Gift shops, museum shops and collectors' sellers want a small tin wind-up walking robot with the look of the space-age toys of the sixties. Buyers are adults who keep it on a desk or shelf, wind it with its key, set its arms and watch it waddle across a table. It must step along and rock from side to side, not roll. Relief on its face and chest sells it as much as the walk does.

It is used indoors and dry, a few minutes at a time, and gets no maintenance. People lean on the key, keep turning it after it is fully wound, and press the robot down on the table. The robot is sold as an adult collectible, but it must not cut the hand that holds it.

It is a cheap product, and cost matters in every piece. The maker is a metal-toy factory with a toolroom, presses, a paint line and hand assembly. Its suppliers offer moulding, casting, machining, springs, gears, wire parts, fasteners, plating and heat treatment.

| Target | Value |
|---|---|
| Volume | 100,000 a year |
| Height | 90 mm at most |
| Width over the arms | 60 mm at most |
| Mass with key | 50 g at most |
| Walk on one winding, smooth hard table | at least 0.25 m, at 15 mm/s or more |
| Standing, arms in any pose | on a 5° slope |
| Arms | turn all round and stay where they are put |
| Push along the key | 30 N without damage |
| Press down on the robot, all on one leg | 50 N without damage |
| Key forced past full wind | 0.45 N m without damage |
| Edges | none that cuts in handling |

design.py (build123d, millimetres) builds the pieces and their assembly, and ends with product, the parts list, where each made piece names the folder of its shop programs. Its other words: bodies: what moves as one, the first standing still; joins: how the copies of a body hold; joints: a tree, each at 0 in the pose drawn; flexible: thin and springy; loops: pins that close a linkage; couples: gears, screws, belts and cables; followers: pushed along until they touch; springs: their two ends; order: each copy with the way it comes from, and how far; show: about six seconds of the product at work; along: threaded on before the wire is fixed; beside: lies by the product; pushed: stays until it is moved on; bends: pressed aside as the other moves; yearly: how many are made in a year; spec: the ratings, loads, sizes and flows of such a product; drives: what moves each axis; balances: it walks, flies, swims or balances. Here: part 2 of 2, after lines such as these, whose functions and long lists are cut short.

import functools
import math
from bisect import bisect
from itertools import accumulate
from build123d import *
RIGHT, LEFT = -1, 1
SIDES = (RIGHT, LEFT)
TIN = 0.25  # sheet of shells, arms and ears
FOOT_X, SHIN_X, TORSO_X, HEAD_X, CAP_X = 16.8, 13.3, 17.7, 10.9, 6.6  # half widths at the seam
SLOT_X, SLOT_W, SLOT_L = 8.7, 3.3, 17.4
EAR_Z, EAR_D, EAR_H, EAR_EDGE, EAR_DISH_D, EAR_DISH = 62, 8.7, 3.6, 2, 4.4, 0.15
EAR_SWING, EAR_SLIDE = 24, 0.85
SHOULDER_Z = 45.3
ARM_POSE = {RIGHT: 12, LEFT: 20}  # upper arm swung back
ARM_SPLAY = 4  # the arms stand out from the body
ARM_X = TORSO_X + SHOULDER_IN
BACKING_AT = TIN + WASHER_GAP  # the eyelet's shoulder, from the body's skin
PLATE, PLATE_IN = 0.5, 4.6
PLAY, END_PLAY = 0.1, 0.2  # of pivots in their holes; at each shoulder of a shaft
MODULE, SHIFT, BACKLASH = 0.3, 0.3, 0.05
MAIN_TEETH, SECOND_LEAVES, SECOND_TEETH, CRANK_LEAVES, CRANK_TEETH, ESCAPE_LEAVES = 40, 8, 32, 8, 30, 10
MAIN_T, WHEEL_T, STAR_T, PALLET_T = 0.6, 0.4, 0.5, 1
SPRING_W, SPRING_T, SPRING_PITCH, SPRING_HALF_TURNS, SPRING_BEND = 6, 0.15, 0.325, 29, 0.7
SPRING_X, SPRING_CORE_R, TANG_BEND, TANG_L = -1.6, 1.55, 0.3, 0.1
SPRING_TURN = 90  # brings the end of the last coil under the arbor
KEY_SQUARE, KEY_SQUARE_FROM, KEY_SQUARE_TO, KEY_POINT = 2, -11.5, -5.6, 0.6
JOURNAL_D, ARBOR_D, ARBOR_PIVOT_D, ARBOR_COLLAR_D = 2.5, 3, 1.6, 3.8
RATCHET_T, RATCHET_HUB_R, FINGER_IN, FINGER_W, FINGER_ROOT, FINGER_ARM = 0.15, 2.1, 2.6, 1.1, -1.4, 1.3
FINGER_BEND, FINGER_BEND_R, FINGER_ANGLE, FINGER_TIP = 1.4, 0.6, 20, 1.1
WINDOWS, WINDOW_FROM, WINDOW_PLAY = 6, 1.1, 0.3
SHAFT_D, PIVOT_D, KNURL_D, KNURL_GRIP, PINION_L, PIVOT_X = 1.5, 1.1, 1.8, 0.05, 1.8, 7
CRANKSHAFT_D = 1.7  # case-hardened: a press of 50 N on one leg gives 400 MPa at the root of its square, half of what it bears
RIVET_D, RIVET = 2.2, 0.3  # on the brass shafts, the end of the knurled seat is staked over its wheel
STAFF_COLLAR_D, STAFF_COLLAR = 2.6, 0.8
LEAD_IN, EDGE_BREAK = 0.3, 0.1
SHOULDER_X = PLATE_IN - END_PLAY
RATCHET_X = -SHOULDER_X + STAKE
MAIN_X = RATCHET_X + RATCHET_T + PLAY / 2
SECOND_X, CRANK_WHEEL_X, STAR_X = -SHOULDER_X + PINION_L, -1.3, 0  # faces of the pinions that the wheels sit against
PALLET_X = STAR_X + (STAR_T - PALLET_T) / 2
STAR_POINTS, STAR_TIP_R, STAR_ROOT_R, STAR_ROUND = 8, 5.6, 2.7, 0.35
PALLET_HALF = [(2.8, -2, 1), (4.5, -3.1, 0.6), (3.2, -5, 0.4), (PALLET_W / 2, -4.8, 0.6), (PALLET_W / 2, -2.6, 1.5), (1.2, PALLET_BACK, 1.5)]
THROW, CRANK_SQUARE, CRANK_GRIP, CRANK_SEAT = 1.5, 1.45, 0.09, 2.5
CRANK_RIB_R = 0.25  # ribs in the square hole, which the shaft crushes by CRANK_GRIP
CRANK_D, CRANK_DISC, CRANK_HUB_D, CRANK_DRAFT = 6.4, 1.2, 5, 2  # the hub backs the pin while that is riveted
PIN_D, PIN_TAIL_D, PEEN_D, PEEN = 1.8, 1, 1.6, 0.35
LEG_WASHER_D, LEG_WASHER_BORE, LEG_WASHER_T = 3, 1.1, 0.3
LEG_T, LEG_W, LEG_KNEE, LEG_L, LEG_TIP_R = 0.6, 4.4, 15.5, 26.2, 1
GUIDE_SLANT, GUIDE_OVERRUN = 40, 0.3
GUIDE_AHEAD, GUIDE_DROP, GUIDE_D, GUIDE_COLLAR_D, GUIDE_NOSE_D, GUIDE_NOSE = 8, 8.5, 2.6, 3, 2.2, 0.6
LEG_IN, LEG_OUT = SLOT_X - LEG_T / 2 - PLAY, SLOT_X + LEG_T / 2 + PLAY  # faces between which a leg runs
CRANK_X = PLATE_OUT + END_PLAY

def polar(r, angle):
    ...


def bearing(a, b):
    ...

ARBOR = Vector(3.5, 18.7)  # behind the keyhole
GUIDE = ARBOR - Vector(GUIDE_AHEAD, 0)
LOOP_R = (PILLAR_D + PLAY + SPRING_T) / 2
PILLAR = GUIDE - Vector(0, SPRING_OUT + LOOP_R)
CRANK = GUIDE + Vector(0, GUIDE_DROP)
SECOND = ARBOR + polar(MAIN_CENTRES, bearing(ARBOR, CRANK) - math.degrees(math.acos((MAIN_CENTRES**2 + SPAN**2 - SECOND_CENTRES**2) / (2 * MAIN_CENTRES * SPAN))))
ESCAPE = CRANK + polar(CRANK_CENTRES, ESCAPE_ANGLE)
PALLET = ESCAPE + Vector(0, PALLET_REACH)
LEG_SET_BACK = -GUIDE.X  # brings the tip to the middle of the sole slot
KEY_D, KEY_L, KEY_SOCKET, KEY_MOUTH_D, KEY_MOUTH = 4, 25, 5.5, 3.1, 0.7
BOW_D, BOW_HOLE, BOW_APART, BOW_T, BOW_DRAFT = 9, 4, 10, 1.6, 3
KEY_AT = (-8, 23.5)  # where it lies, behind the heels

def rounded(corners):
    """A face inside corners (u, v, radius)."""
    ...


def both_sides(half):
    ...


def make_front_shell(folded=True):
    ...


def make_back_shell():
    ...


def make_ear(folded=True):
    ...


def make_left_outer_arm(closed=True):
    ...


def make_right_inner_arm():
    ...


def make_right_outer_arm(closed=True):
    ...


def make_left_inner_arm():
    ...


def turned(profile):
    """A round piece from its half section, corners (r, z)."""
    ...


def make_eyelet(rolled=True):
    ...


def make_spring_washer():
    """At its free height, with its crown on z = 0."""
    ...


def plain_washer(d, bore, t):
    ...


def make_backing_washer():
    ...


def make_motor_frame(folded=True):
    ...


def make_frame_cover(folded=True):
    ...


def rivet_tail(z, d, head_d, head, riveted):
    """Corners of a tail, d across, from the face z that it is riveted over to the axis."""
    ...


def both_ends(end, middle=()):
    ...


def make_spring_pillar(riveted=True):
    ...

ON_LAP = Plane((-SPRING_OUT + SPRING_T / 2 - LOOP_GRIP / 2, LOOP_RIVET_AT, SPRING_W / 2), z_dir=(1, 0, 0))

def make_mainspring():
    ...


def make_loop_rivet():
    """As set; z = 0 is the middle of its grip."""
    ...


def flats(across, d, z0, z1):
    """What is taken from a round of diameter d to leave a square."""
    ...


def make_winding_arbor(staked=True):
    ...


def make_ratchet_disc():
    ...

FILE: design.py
# ---------------------------------------------------------------- Gear train
def tooth_flank(teeth, shift):
    """Radius and half angle along the involute flank of a tooth, from root to tip."""
    pitch, alpha = MODULE * teeth / 2, math.radians(20)
    base, root, tip = pitch * math.cos(alpha), pitch - MODULE * (1.25 - shift), pitch + MODULE * (1 + shift)
    involute = lambda a: math.tan(a) - a
    thick = MODULE * (math.pi / 2 + 2 * shift * math.tan(alpha)) - (BACKLASH if shift < 0 else 0)
    half = lambda r: math.degrees(thick / (2 * pitch) + involute(alpha) - involute(math.acos(min(base / r, 1))))
    low = max(base, root)
    return [(r, half(r)) for r in ([root] if low > root else []) + [low, (low + tip) / 2, tip]]


@functools.cache
def gear_face(teeth, shift):
    """A gear with a tooth on +x."""
    flank = tooth_flank(teeth, shift)
    with BuildSketch(mode=Mode.PRIVATE) as sketch:
        with BuildLine():
            for k in range(teeth):
                mid, after = 360 * k / teeth, 360 * (k + 1) / teeth
                for way in (-1, 1):
                    spots = [polar(r, mid + way * half) for r, half in flank]
                    ThreePointArc(*spots[-3:])
                    if len(spots) > 3:
                        Line(*spots[:2])
                (root, foot), (tip, land) = flank[0], flank[-1]
                Line(polar(tip, mid - land), polar(tip, mid + land))
                Line(polar(root, mid + foot), polar(root, after - foot))
        make_face()
    return sketch.face()


FINGER_END = FINGER_BEND + (FINGER_BEND_R + RATCHET_T) * math.sin(math.radians(FINGER_ANGLE)) + FINGER_TIP * math.cos(math.radians(FINGER_ANGLE))
# A window's outer edge lies outside the circle that a finger's corner runs on, so that only the ramp meets it in winding
WINDOW_TO, WINDOW_IN, WINDOW_R = FINGER_END + 0.02, FINGER_IN - WINDOW_PLAY, math.hypot(FINGER_END, FINGER_IN + FINGER_W) + WINDOW_PLAY
WINDOW = [(u, WINDOW_IN, 0.25) for u in (WINDOW_FROM, WINDOW_TO)] + [(u, math.sqrt(WINDOW_R**2 - u * u), 0.25) for u in (WINDOW_TO, WINDOW_FROM)]
WHEEL_BORE = KNURL_D - KNURL_GRIP
STAR_OUTLINE = [(*tuple(polar(STAR_ROOT_R if k % 2 else STAR_TIP_R, 180 * k / STAR_POINTS))[:2], STAR_ROUND) for k in range(2 * STAR_POINTS)]


def blanked(face, t, bore, windows=()):
    """A flat wheel or lever with a hole at the origin."""
    with BuildPart() as part:
        with BuildSketch():
            add(face)
            Circle(bore / 2, mode=Mode.SUBTRACT)
            for window in windows:
                add(window, mode=Mode.SUBTRACT)
        extrude(amount=t)
    return part.part


def make_main_wheel():
    return blanked(gear_face(MAIN_TEETH, -SHIFT), MAIN_T, ARBOR_D + PLAY, [rounded(WINDOW).rotate(Axis.Z, 360 * k / WINDOWS) for k in range(WINDOWS)])


def make_second_wheel():
    return blanked(gear_face(SECOND_TEETH, -SHIFT), WHEEL_T, WHEEL_BORE)


def make_crank_wheel():
    return blanked(gear_face(CRANK_TEETH, -SHIFT), WHEEL_T, WHEEL_BORE)


def make_star_wheel():
    return blanked(rounded(STAR_OUTLINE), STAR_T, WHEEL_BORE)


def make_pallet():
    return blanked(rounded(both_sides(PALLET_HALF)), PALLET_T, WHEEL_BORE)


RIM_BLANK = RIVET * (RIVET_D**2 - SHAFT_D**2) / (KNURL_D**2 - SHAFT_D**2)  # length of seat that makes the staked rim


def shaft_profile(face_x, collar_d, collar_l, wheel_t, staked, pivots=True):
    """Half section of a shaft with a collar that ends at face_x and a knurled seat beyond it."""
    r, tip, end = (SHAFT_D / 2, PIVOT_D / 2, PIVOT_X) if pivots else (CRANKSHAFT_D / 2, CRANKSHAFT_D / 2, CRANK_X + CRANK_SEAT)
    seat, start, beyond = KNURL_D / 2, face_x - collar_l, face_x + wheel_t
    ends = [(0, end), (tip - LEAD_IN, end), (tip, end - LEAD_IN)] + ([(tip, SHOULDER_X), (r, SHOULDER_X)] if pivots else [])
    rim = [(seat, beyond), (RIVET_D / 2, beyond), (RIVET_D / 2, beyond + RIVET), (r, beyond + RIVET)]
    lead = [(seat, beyond + RIM_BLANK - LEAD_IN / 2), (r, beyond + RIM_BLANK + LEAD_IN / 2)]
    middle = [(r, start), (collar_d / 2, start), (collar_d / 2, face_x), (seat, face_x), *(rim if staked else lead)]
    low = [(a, -z) for a, z in ends]
    if abs(start + SHOULDER_X) < 1e-6:
        low, middle = low[:-1], middle[1:]
    return low + middle + ends[::-1]


def pinion_shaft(leaves, face_x, wheel_t, staked, pivots=True):
    """A pinion cut on its shaft."""
    with BuildPart() as part:
        add(turned(shaft_profile(face_x, KNURL_D - PLAY / 2, PINION_L, wheel_t, staked, pivots)))
        with BuildSketch(Plane.XY.offset(face_x - PINION_L)):
            add(gear_face(leaves, SHIFT))
        extrude(amount=PINION_L)
    return part.part


def make_second_shaft(staked=True):
    return pinion_shaft(SECOND_LEAVES, SECOND_X, WHEEL_T, staked)


def make_escape_shaft(staked=True):
    return pinion_shaft(ESCAPE_LEAVES, STAR_X, STAR_T, staked)


def make_crankshaft():
    with BuildPart() as part:
        add(pinion_shaft(CRANK_LEAVES, CRANK_WHEEL_X, WHEEL_T, staked=False, pivots=False))
        # Squares that set the cranks half a turn apart
        add([flats(CRANK_SQUARE, CRANKSHAFT_D, *sorted((s * CRANK_X, s * (CRANK_X + CRANK_SEAT)))) for s in SIDES], mode=Mode.SUBTRACT)
    return part.part


def make_pallet_staff(staked=True):
    with BuildPart() as part:
        add(turned(shaft_profile(PALLET_X, STAFF_COLLAR_D, STAFF_COLLAR, PALLET_T, staked)))
    return part.part


# ---------------------------------------------------------------- Cranks and inner legs
def leg_pin(peened):
    """Half section of a pin that a leg runs on, from the leg's inner face outward."""
    r = PIN_D / 2
    return [(r, LEG_IN), (r, LEG_OUT - EDGE_BREAK), (r - EDGE_BREAK, LEG_OUT), (PIN_TAIL_D / 2, LEG_OUT), *rivet_tail(LEG_OUT + LEG_WASHER_T, PIN_TAIL_D, PEEN_D, PEEN, peened)]


def make_crank(peened=True):
    """z = 0 is the face of the hub; the pin stands on +x. The shaft bottoms in the square hole."""
    face = LEG_IN - CRANK_X
    with BuildPart() as part:
        with BuildSketch(Plane.XY.offset(face - CRANK_DISC)):
            Circle(CRANK_D / 2)
        extrude(amount=CRANK_DISC, taper=CRANK_DRAFT)
        with BuildSketch(Plane.XY.offset(face - CRANK_DISC)):
            Circle(CRANK_HUB_D / 2)
        extrude(amount=CRANK_DISC - face, taper=CRANK_DRAFT)
        with BuildSketch():
            Rectangle(CRANK_SQUARE + PLAY / 2, CRANK_SQUARE + PLAY / 2)
            with PolarLocations((CRANK_SQUARE - CRANK_GRIP) / 2 + CRANK_RIB_R, 4):
                Circle(CRANK_RIB_R, mode=Mode.SUBTRACT)
        extrude(amount=CRANK_SEAT, mode=Mode.SUBTRACT)
        Cone(CRANK_SQUARE / 2 + LEAD_IN, CRANK_SQUARE / 2 - LEAD_IN, 2 * LEAD_IN, align=(Align.CENTER, Align.CENTER, Align.MIN), mode=Mode.SUBTRACT)
        add(Pos(THROW, 0, -CRANK_X) * turned([(0, LEG_IN), *leg_pin(peened)]))
    return part.part


def guide_profile(peened=True):
    return both_ends([(GUIDE_COLLAR_D / 2, PLATE_IN), (GUIDE_D / 2, PLATE_IN), (GUIDE_D / 2, LEG_IN - GUIDE_NOSE), (GUIDE_NOSE_D / 2, LEG_IN), *leg_pin(peened)])


def make_leg_washer():
    return plain_washer(LEG_WASHER_D, LEG_WASHER_BORE, LEG_WASHER_T)


def make_guide_pin(peened=True):
    with BuildPart() as part:
        add(turned(guide_profile(peened)))
    return part.part


def slot_angle(reach):
    """How far behind the leg's upright the guide pin lies, when it is reach from the crank pin."""
    return GUIDE_SLANT - math.degrees(math.asin(GUIDE_DROP / reach * math.sin(math.radians(GUIDE_SLANT))))


SLOT_TOP, SLOT_FOOT = (polar(reach, slot_angle(reach) - 90) for reach in (GUIDE_DROP - THROW - GUIDE_OVERRUN, GUIDE_DROP + THROW + GUIDE_OVERRUN))
# The leg bulges round both ends of its slot, and its knee is drawn in to pass the frame's stay
LEG_OUTLINE = [(LEG_W / 2, LEG_W / 2, LEG_W / 2 - 0.2), (-LEG_W / 2, LEG_W / 2, LEG_W / 2 - 0.2), (SLOT_TOP.X - LEG_W / 2 - PLAY, SLOT_TOP.Y, 6), (-LEG_W / 2, -LEG_KNEE, 6),
               (LEG_SET_BACK - LEG_TIP_R, -LEG_L - LEG_TIP_R, LEG_TIP_R), (LEG_SET_BACK + LEG_TIP_R, -LEG_L - LEG_TIP_R, LEG_TIP_R),
               (LEG_SET_BACK + LEG_TIP_R, -LEG_L + 2, 6), (LEG_W / 2, -LEG_KNEE, 6), (SLOT_FOOT.X + LEG_W / 2 + 2 * PLAY, SLOT_FOOT.Y, 6)]


def make_inner_leg():
    """The crank pin is at the origin."""
    with BuildPart() as part:
        with BuildSketch():
            add(rounded(LEG_OUTLINE))
            Circle((PIN_D + PLAY) / 2, mode=Mode.SUBTRACT)
            SlotCenterPoint((SLOT_TOP + SLOT_FOOT) / 2, SLOT_FOOT, PIN_D + PLAY, mode=Mode.SUBTRACT)
        extrude(amount=LEG_T)
    return part.part


# ---------------------------------------------------------------- Key
def key_socket(start=-1):
    """The square socket with its countersink, from x = start."""
    with BuildPart(mode=Mode.PRIVATE) as part:
        with BuildSketch(Plane.YZ.offset(KEY_SOCKET)):
            RectangleRounded(KEY_SQUARE + PLAY, KEY_SQUARE + PLAY, 0.4)
        extrude(amount=-KEY_SOCKET, taper=-1)
        with BuildSketch():
            Polygon((start, 0), (KEY_MOUTH, 0), (KEY_MOUTH, KEY_SQUARE / 2), (0, KEY_MOUTH_D / 2), (start, KEY_MOUTH_D / 2), align=None)
        revolve(axis=Axis.X)
    return part.part


def make_key():
    with BuildPart() as part:
        # Bow of two rings
        with BuildSketch() as bow:
            with Locations([(KEY_L, s * BOW_APART / 2) for s in SIDES]):
                Circle(BOW_D / 2)
            with Locations((KEY_L, 0)):
                Rectangle(BOW_D * 0.7, BOW_APART)
        extrude(amount=BOW_T / 2, both=True, taper=BOW_DRAFT)
        with BuildSketch(Plane.XY.offset(-BOW_T / 2)):
            with Locations([(KEY_L, s * BOW_APART / 2) for s in SIDES]):
                Circle(BOW_HOLE / 2)
        extrude(amount=BOW_T, taper=-BOW_DRAFT, mode=Mode.SUBTRACT)
        # Shank with its square socket
        with BuildSketch():
            add(rounded([(0, 0, 0), (KEY_L + KEY_D / 2, 0, 0), (KEY_L + KEY_D / 2, KEY_D / 2, KEY_D / 2 - 0.2), (0, KEY_D / 2, 0.3)]))
        revolve(axis=Axis.X)
        add(key_socket(), mode=Mode.SUBTRACT)
    return part.part


# ---------------------------------------------------------------- Placing
def on_shaft(at, x=0, turn=0):
    """A piece's z along the robot's x, on the shaft at (y, z), turned about it."""
    return Pos(x, at.X, at.Y) * Rot(turn, 0, 0) * Plane.YZ.location


def meshed(at, teeth, mate_at, mate_teeth, mate_turn):
    """The turn that brings a gear into mesh with its mate."""
    line = bearing(mate_at, at)
    return line + 180 + 180 / teeth - (mate_turn - line) * mate_teeth / teeth


def on_arm(side):
    return Pos(side * ARM_X, 0, SHOULDER_Z) * Rot(ARM_POSE[side], 0, 0) * Plane.YZ.location * Rot(-side * ARM_SPLAY, 0, 0)


def outward(side, x, z):
    return Pos(side * x, 0, z) * Rot(0, side * 90, 0)


# Between two steps: the right leg is forward, the left one back, and both are drawn in
CRANK_POSE = 360 / CRANK_LEAVES
CRANK_PIN = {s: CRANK + polar(-s * THROW, CRANK_POSE) for s in SIDES}
LEG_TURN = {s: bearing(CRANK_PIN[s], GUIDE) + 90 - slot_angle((GUIDE - CRANK_PIN[s]).length) for s in SIDES}
KEY_LEAN = math.degrees(math.asin((KEY_D - BOW_T) / (BOW_APART + BOW_D)))

if __name__ == "__main__":
    ear, eyelet, washer, crank, leg = make_ear(), make_eyelet(), make_spring_washer(), make_crank(), make_inner_leg()
    backing, leg_washer, on_coil = make_backing_washer(), make_leg_washer(), on_shaft(ARBOR, SPRING_X, SPRING_TURN)
    assembly = Compound(children=[
        Location() * make_back_shell(),  # Back shell-1
        Location() * make_front_shell(),  # Front shell-1
        *[outward(s, HEAD_X, EAR_Z) * ear for s in SIDES],  # Ear
        on_arm(RIGHT) * make_right_outer_arm(),  # Right outer arm-1
        on_arm(RIGHT) * make_right_inner_arm(),  # Right inner arm-1
        on_arm(LEFT) * make_left_outer_arm(),  # Left outer arm-1
        on_arm(LEFT) * make_left_inner_arm(),  # Left inner arm-1
        *[outward(s, TORSO_X, SHOULDER_Z) * eyelet for s in SIDES],  # Eyelet
        *[outward(s, TORSO_X + BACKING_AT, SHOULDER_Z) * washer for s in SIDES],  # Spring washer
        *[outward(s, TORSO_X + BACKING_AT, SHOULDER_Z) * backing for s in SIDES],  # Backing washer
        Location() * make_motor_frame(),  # Motor frame-1
        Location() * make_frame_cover(),  # Frame cover-1
        on_shaft(GUIDE) * make_guide_pin(),  # Guide pin-1
        on_shaft(PILLAR) * make_spring_pillar(),  # Spring pillar-1
        on_coil * make_mainspring(),  # Mainspring-1
        on_coil * ON_LAP.location * make_loop_rivet(),  # Loop rivet-1
        on_shaft(ARBOR) * make_winding_arbor(),  # Winding arbor-1
        on_shaft(ARBOR, RATCHET_X) * make_ratchet_disc(),  # Ratchet disc-1
        on_shaft(ARBOR, MAIN_X) * make_main_wheel(),  # Main wheel-1
        on_shaft(SECOND, 0, meshed(SECOND, SECOND_LEAVES, ARBOR, MAIN_TEETH, 0)) * make_second_shaft(),  # Second shaft-1
        on_shaft(SECOND, SECOND_X, meshed(SECOND, SECOND_TEETH, CRANK, CRANK_LEAVES, 0)) * make_second_wheel(),  # Second wheel-1
        on_shaft(CRANK, 0, CRANK_POSE) * make_crankshaft(),  # Crankshaft-1
        on_shaft(CRANK, CRANK_WHEEL_X) * make_crank_wheel(),  # Crank wheel-1
        on_shaft(ESCAPE, 0, meshed(ESCAPE, ESCAPE_LEAVES, CRANK, CRANK_TEETH, 0)) * make_escape_shaft(),  # Escape shaft-1
        on_shaft(ESCAPE, STAR_X) * make_star_wheel(),  # Star wheel-1
        on_shaft(PALLET) * make_pallet_staff(),  # Pallet staff-1
        on_shaft(PALLET, PALLET_X) * make_pallet(),  # Pallet-1
        *[on_shaft(CRANK, s * CRANK_X, 180 + CRANK_POSE) * Rot(0, 90 - s * 90, 0) * crank for s in SIDES],  # Crank
        *[on_shaft(CRANK_PIN[s], s * SLOT_X - LEG_T / 2, LEG_TURN[s]) * leg for s in SIDES],  # Inner leg
        *[on_shaft(at, s * (LEG_OUT + LEG_WASHER_T / 2) - LEG_WASHER_T / 2) * leg_washer for s in SIDES for at in (CRANK_PIN[s], GUIDE)],  # Leg washer
        Pos(*KEY_AT, KEY_D / 2) * Rot(KEY_LEAN, 0, 0) * make_key(),  # Key-1
    ])

X = [1, 0, 0]
RED = "#a8261a paint"
TINPLATE = "steel DC01"
WIRE_STEEL = "cold-heading steel C10C"


def made(name, material, finish, **more):
    return {name: {"folder": name.lower().replace(" ", "_"), "material": material, "finish": finish, **more}}


def hinge(name, on, moves, at, x=0, **more):
    return {"name": name, "type": "hinge", "on": on, "moves": moves, "at": [x, at.X, at.Y], "axis": X, **more}


def put(*copies, way=None, travel=15):
    return {"put": list(copies), **({"from": way, "travel": travel} if way else {})}


def wheel_on(name, shaft, wheel):
    return {"group": name, "steps": [put(shaft), put(wheel, way=X)]}


def on_spring(at):
    return [SPRING_X + SPRING_W / 2, at.X, at.Y]


def hooked_on(ear, side):
    """Taken off, an ear swings out about the neck of its front tab, slides forward to the slot's mouth, and lifts away."""
    out = polar(10, -EAR_SWING)
    return {"put": [ear], "turn": {"at": [side * (HEAD_X - TIN), TIN - EAR_D / 2, EAR_Z], "axis": [0, 0, -side], "angle": EAR_SWING},
            "path": [[0, -EAR_SLIDE, 0], [side * out.X, out.Y, 0]]}


FROM_RIGHT, FROM_FRONT = [-1, 0, 0], [0, -1, 0]
ARMS = [(RIGHT, "right", "Right", 1), (LEFT, "left", "Left", 2)]

product = {
    "name": "Tin wind-up walking robot",
    "yearly": 100000,
    "pieces": {
        **made("Back shell", TINPLATE, RED),
        **made("Front shell", TINPLATE, RED, set=True),
        **made("Ear", TINPLATE, "tin", set=True),
        **made("Right outer arm", TINPLATE, RED, set=True),
        **made("Right inner arm", TINPLATE, RED),
        **made("Left outer arm", TINPLATE, RED, set=True),
        **made("Left inner arm", TINPLATE, RED),
        **made("Eyelet", "brass C260", "brass", set=True),
        "Spring washer": {"bought": "curved spring washer 3.2 x 6.4 x 0.1, 1 high", "material": "spring steel", "finish": "blackened steel", "grams": 0.02, "flexible": True},
        "Backing washer": {"bought": "ISO7089 M2"},
        **made("Motor frame", "galvanised steel DX51D", "zinc steel", set=True),
        **made("Frame cover", "galvanised steel DX51D", "zinc steel", set=True),
        **made("Guide pin", "brass C260", "brass", set=True),
        **made("Spring pillar", WIRE_STEEL, "steel", set=True),
        **made("Mainspring", "spring steel", "blackened steel", flexible=True),
        "Loop rivet": {"bought": "flat-head solid rivet 1.2 x 1.4, as set", "material": WIRE_STEEL, "finish": "steel", "grams": 0.02},
        **made("Winding arbor", "steel C45", "steel", set=True),
        **made("Ratchet disc", "spring steel", "blackened steel", flexible=True),
        **made("Main wheel", "steel DC01", "steel"),
        **made("Second shaft", "brass C260", "brass", set=True),
        **made("Second wheel", "steel DC01", "steel"),
        **made("Crankshaft", WIRE_STEEL, "steel"),
        **made("Crank wheel", "steel DC01", "steel"),
        **made("Escape shaft", "brass C260", "brass", set=True),
        **made("Star wheel", "steel DC01", "steel"),
        **made("Pallet staff", "brass C260", "brass", set=True),
        **made("Pallet", "steel DC01", "zinc steel"),
        **made("Crank", "zinc", "zinc", set=True),
        **made("Inner leg", "steel DC01", "zinc steel"),
        "Leg washer": {"bought": "plain washer 1.1 x 3 x 0.3", "material": "steel DC01", "finish": "zinc steel", "grams": 0.015},
        **made("Key", "zinc", "nickel"),
    },
    "bodies": {
        "body": ["Back shell-1"],
        **{f"{name} arm": [f"{Name} outer arm-1", f"{Name} inner arm-1", f"Eyelet-{k}", f"Spring washer-{k}", f"Backing washer-{k}"] for _, name, Name, k in ARMS},
        "main wheel": ["Main wheel-1"],
        "arbor": ["Winding arbor-1", "Ratchet disc-1"],
        "second shaft": ["Second shaft-1", "Second wheel-1"],
        "crankshaft": ["Crankshaft-1", "Crank wheel-1", "Crank-1", "Crank-2", "Leg washer-1", "Leg washer-3"],
        "escape shaft": ["Escape shaft-1", "Star wheel-1"],
        "pallet": ["Pallet staff-1", "Pallet-1"],
        **{f"{name} leg": [f"Inner leg-{k}"] for _, name, _, k in ARMS},
    },
    "joins": [
        ["Front shell-1", "Back shell-1", "stake"],
        *[[f"Ear-{k}", "Back shell-1", "stake"] for k in (1, 2)],
        ["Motor frame-1", "Frame cover-1", "stake"],
        ["Motor frame-1", "Back shell-1", "stake"],
        ["Frame cover-1", "Back shell-1", "stake"],
        # Rolled rims, riveted tails, and ends staked over a square or a knurl
        *[[f"{Name} outer arm-1", f"{Name} inner arm-1", "crimp"] for _, _, Name, _ in ARMS],
        *[[f"Eyelet-{k}", f"Backing washer-{k}", "stake"] for k in (1, 2)],
        *[["Spring pillar-1", plate, "stake"] for plate in ("Motor frame-1", "Frame cover-1")],
        *[[f"Crank-{k}", f"Leg washer-{2 * k - 1}", "stake"] for k in (1, 2)],
        *[["Guide pin-1", f"Leg washer-{2 * k}", "stake"] for k in (1, 2)],
        ["Winding arbor-1", "Ratchet disc-1", "stake"],
        ["Second shaft-1", "Second wheel-1", "stake"],
        ["Escape shaft-1", "Star wheel-1", "stake"],
        ["Pallet staff-1", "Pallet-1", "stake"],
        # A knurl that bites into its wheel, and ribs crushed by a square
        ["Crankshaft-1", "Crank wheel-1", "press"],
        *[["Crankshaft-1", f"Crank-{k}", "press"] for k in (1, 2)],
    ],
    "joints": [
        *[hinge(f"{name} shoulder", "body", f"{name} arm", Vector(0, SHOULDER_Z), s * TORSO_X, holds_by=[f"{Name} inner arm-1", "Back shell-1"]) for s, name, Name, _ in ARMS],
        hinge("run", "body", "main wheel", ARBOR, MAIN_X, lifted=True),
        # Wound forward, the arbor clicks over the main wheel until the spring is coiled tight after 4.5 turns; the riveted loop then stops the key.
        hinge("wind", "main wheel", "arbor", ARBOR, MAIN_X),
        hinge("second", "body", "second shaft", SECOND),
        hinge("crank", "body", "crankshaft", CRANK),
        hinge("escape", "body", "escape shaft", ESCAPE),
        hinge("pallet", "body", "pallet", PALLET),
        *[hinge(f"{name} hip", "crankshaft", f"{name} leg", CRANK_PIN[s], s * SLOT_X) for s, name, _, _ in ARMS],
    ],
    "loops": [{"between": [f"{name} leg", "body"], "type": "slot", "at": [s * SLOT_X, GUIDE.X, GUIDE.Y], "axis": X,
               "along": [0, *tuple(polar(1, LEG_TURN[s] + GUIDE_SLANT - 90))[:2]]} for s, name, _, _ in ARMS],
    "couples": [
        {"follows": "second", "drive": "run", "ratio": -MAIN_TEETH / SECOND_LEAVES, "between": ["Second shaft-1", "Main wheel-1"]},
        {"follows": "crank", "drive": "second", "ratio": -SECOND_TEETH / CRANK_LEAVES, "between": ["Crankshaft-1", "Second wheel-1"]},
        {"follows": "escape", "drive": "crank", "ratio": -CRANK_TEETH / ESCAPE_LEAVES, "between": ["Escape shaft-1", "Crank wheel-1"]},
    ],
    "followers": [{"joint": "pallet", "between": ["Pallet-1", "Star wheel-1"], "pushed": True}],
    "bends": [["Ratchet disc-1", "Main wheel-1"]],
    "springs": [{"copy": "Mainspring-1", "from": ["body", on_spring(PILLAR - Vector(LOOP_R, 0))],
                 "to": ["arbor", on_spring(ARBOR + polar(SPRING_CORE_R, SPRING_TURN))]}],

    # The arms are set by hand, and there are no electrics. The only motor is the mainspring between these two pieces,
    # which nothing controls: peak and speed hold at full wind, rated halfway through the walk
    "drives": [{"joint": "run", "by": ["Motor frame-1", "Main wheel-1"], "rated": 0.02, "peak": 0.028, "speed": 90}],
    "balances": True,  # it walks; run down, it stands on its four studs
    "beside": ["Key-1"],
    "order": [
        {"group": "motor", "steps": [
            put("Motor frame-1"),
            put("Guide pin-1", way=FROM_RIGHT, travel=25),
            {"group": "spring", "steps": [put("Mainspring-1"), put("Loop rivet-1", way=[0, 0, -1], travel=5), put("Spring pillar-1", way=FROM_RIGHT)]},
            put("@spring", way=FROM_RIGHT),
            wheel_on("pallet", "Pallet staff-1", "Pallet-1"), put("@pallet", way=FROM_RIGHT),
            wheel_on("escape", "Escape shaft-1", "Star wheel-1"), put("@escape", way=FROM_RIGHT),
            wheel_on("crank", "Crankshaft-1", "Crank wheel-1"), put("@crank", way=FROM_RIGHT, travel=20),
            wheel_on("second", "Second shaft-1", "Second wheel-1"), put("@second", way=FROM_RIGHT),
            {"group": "arbor", "steps": [put("Winding arbor-1"), put("Main wheel-1", way=FROM_RIGHT), put("Ratchet disc-1", way=FROM_RIGHT)]},
            put("@arbor", way=FROM_RIGHT, travel=20),
            # The cover is piloted by the arbor's point and the guide pin before it meets the pivots
            put("Frame cover-1", way=FROM_RIGHT),
            # Each leg is riveted to its crank aside, on an anvil; both ends of the guide pin are spun over at once
            *[{"group": f"{name} leg", "steps": [put(f"Crank-{k}"), put(f"Inner leg-{k}", way=[s, 0, 0]), put(f"Leg washer-{2 * k - 1}", way=[s, 0, 0], travel=5)]} for s, name, _, k in ARMS],
            *[put(f"@{name} leg", way=[s, 0, 0]) for s, name, _, _ in ARMS],
            *[put(f"Leg washer-{2 * k}", way=[s, 0, 0], travel=5) for s, _, _, k in ARMS],
        ]},
        *[{"group": f"{name} arm", "steps": [
            put(f"Eyelet-{k}"),
            *[put(copy, way=[s, 0, 0]) for copy in (f"{Name} inner arm-1", f"Spring washer-{k}", f"Backing washer-{k}", f"{Name} outer arm-1")]]} for s, name, Name, k in ARMS],
        put("Back shell-1"),
        put("@motor", way=FROM_FRONT, travel=30),
        *[put(f"@{name} arm", way=FROM_FRONT, travel=30) for _, name, _, _ in ARMS],
        put("Front shell-1", way=FROM_FRONT, travel=30),
        *[hooked_on(f"Ear-{k}", s) for s, _, _, k in ARMS],
        put("Key-1", way=[0, 0, 1]),
    ],
    "show": [
        {"move": {"right shoulder": -100}, "seconds": 0.8},
        {"move": {"wind": 1620}, "seconds": 1.5},
        {"move": {"right shoulder": -45, "left shoulder": -70}, "seconds": 0.8},
        {"move": {"run": -180}, "seconds": 2.6, "steady": True},
        {"move": {"right shoulder": 0, "left shoulder": 0}, "seconds": 0.8},
    ],
    "spec": {"size": [54, None, 82], "grams": 39,
             # A hand that leans on the key, and one that presses the robot down on one leg
             "loads": [{"on": "Winding arbor-1", "newtons": 30, "way": X, "at": [KEY_SQUARE_FROM, ARBOR.X, ARBOR.Y]},
                       {"on": "Crank-2", "newtons": 50, "way": [0, 0, 1], "at": [SLOT_X, CRANK_PIN[LEFT].X, CRANK_PIN[LEFT].Y]}]},
}
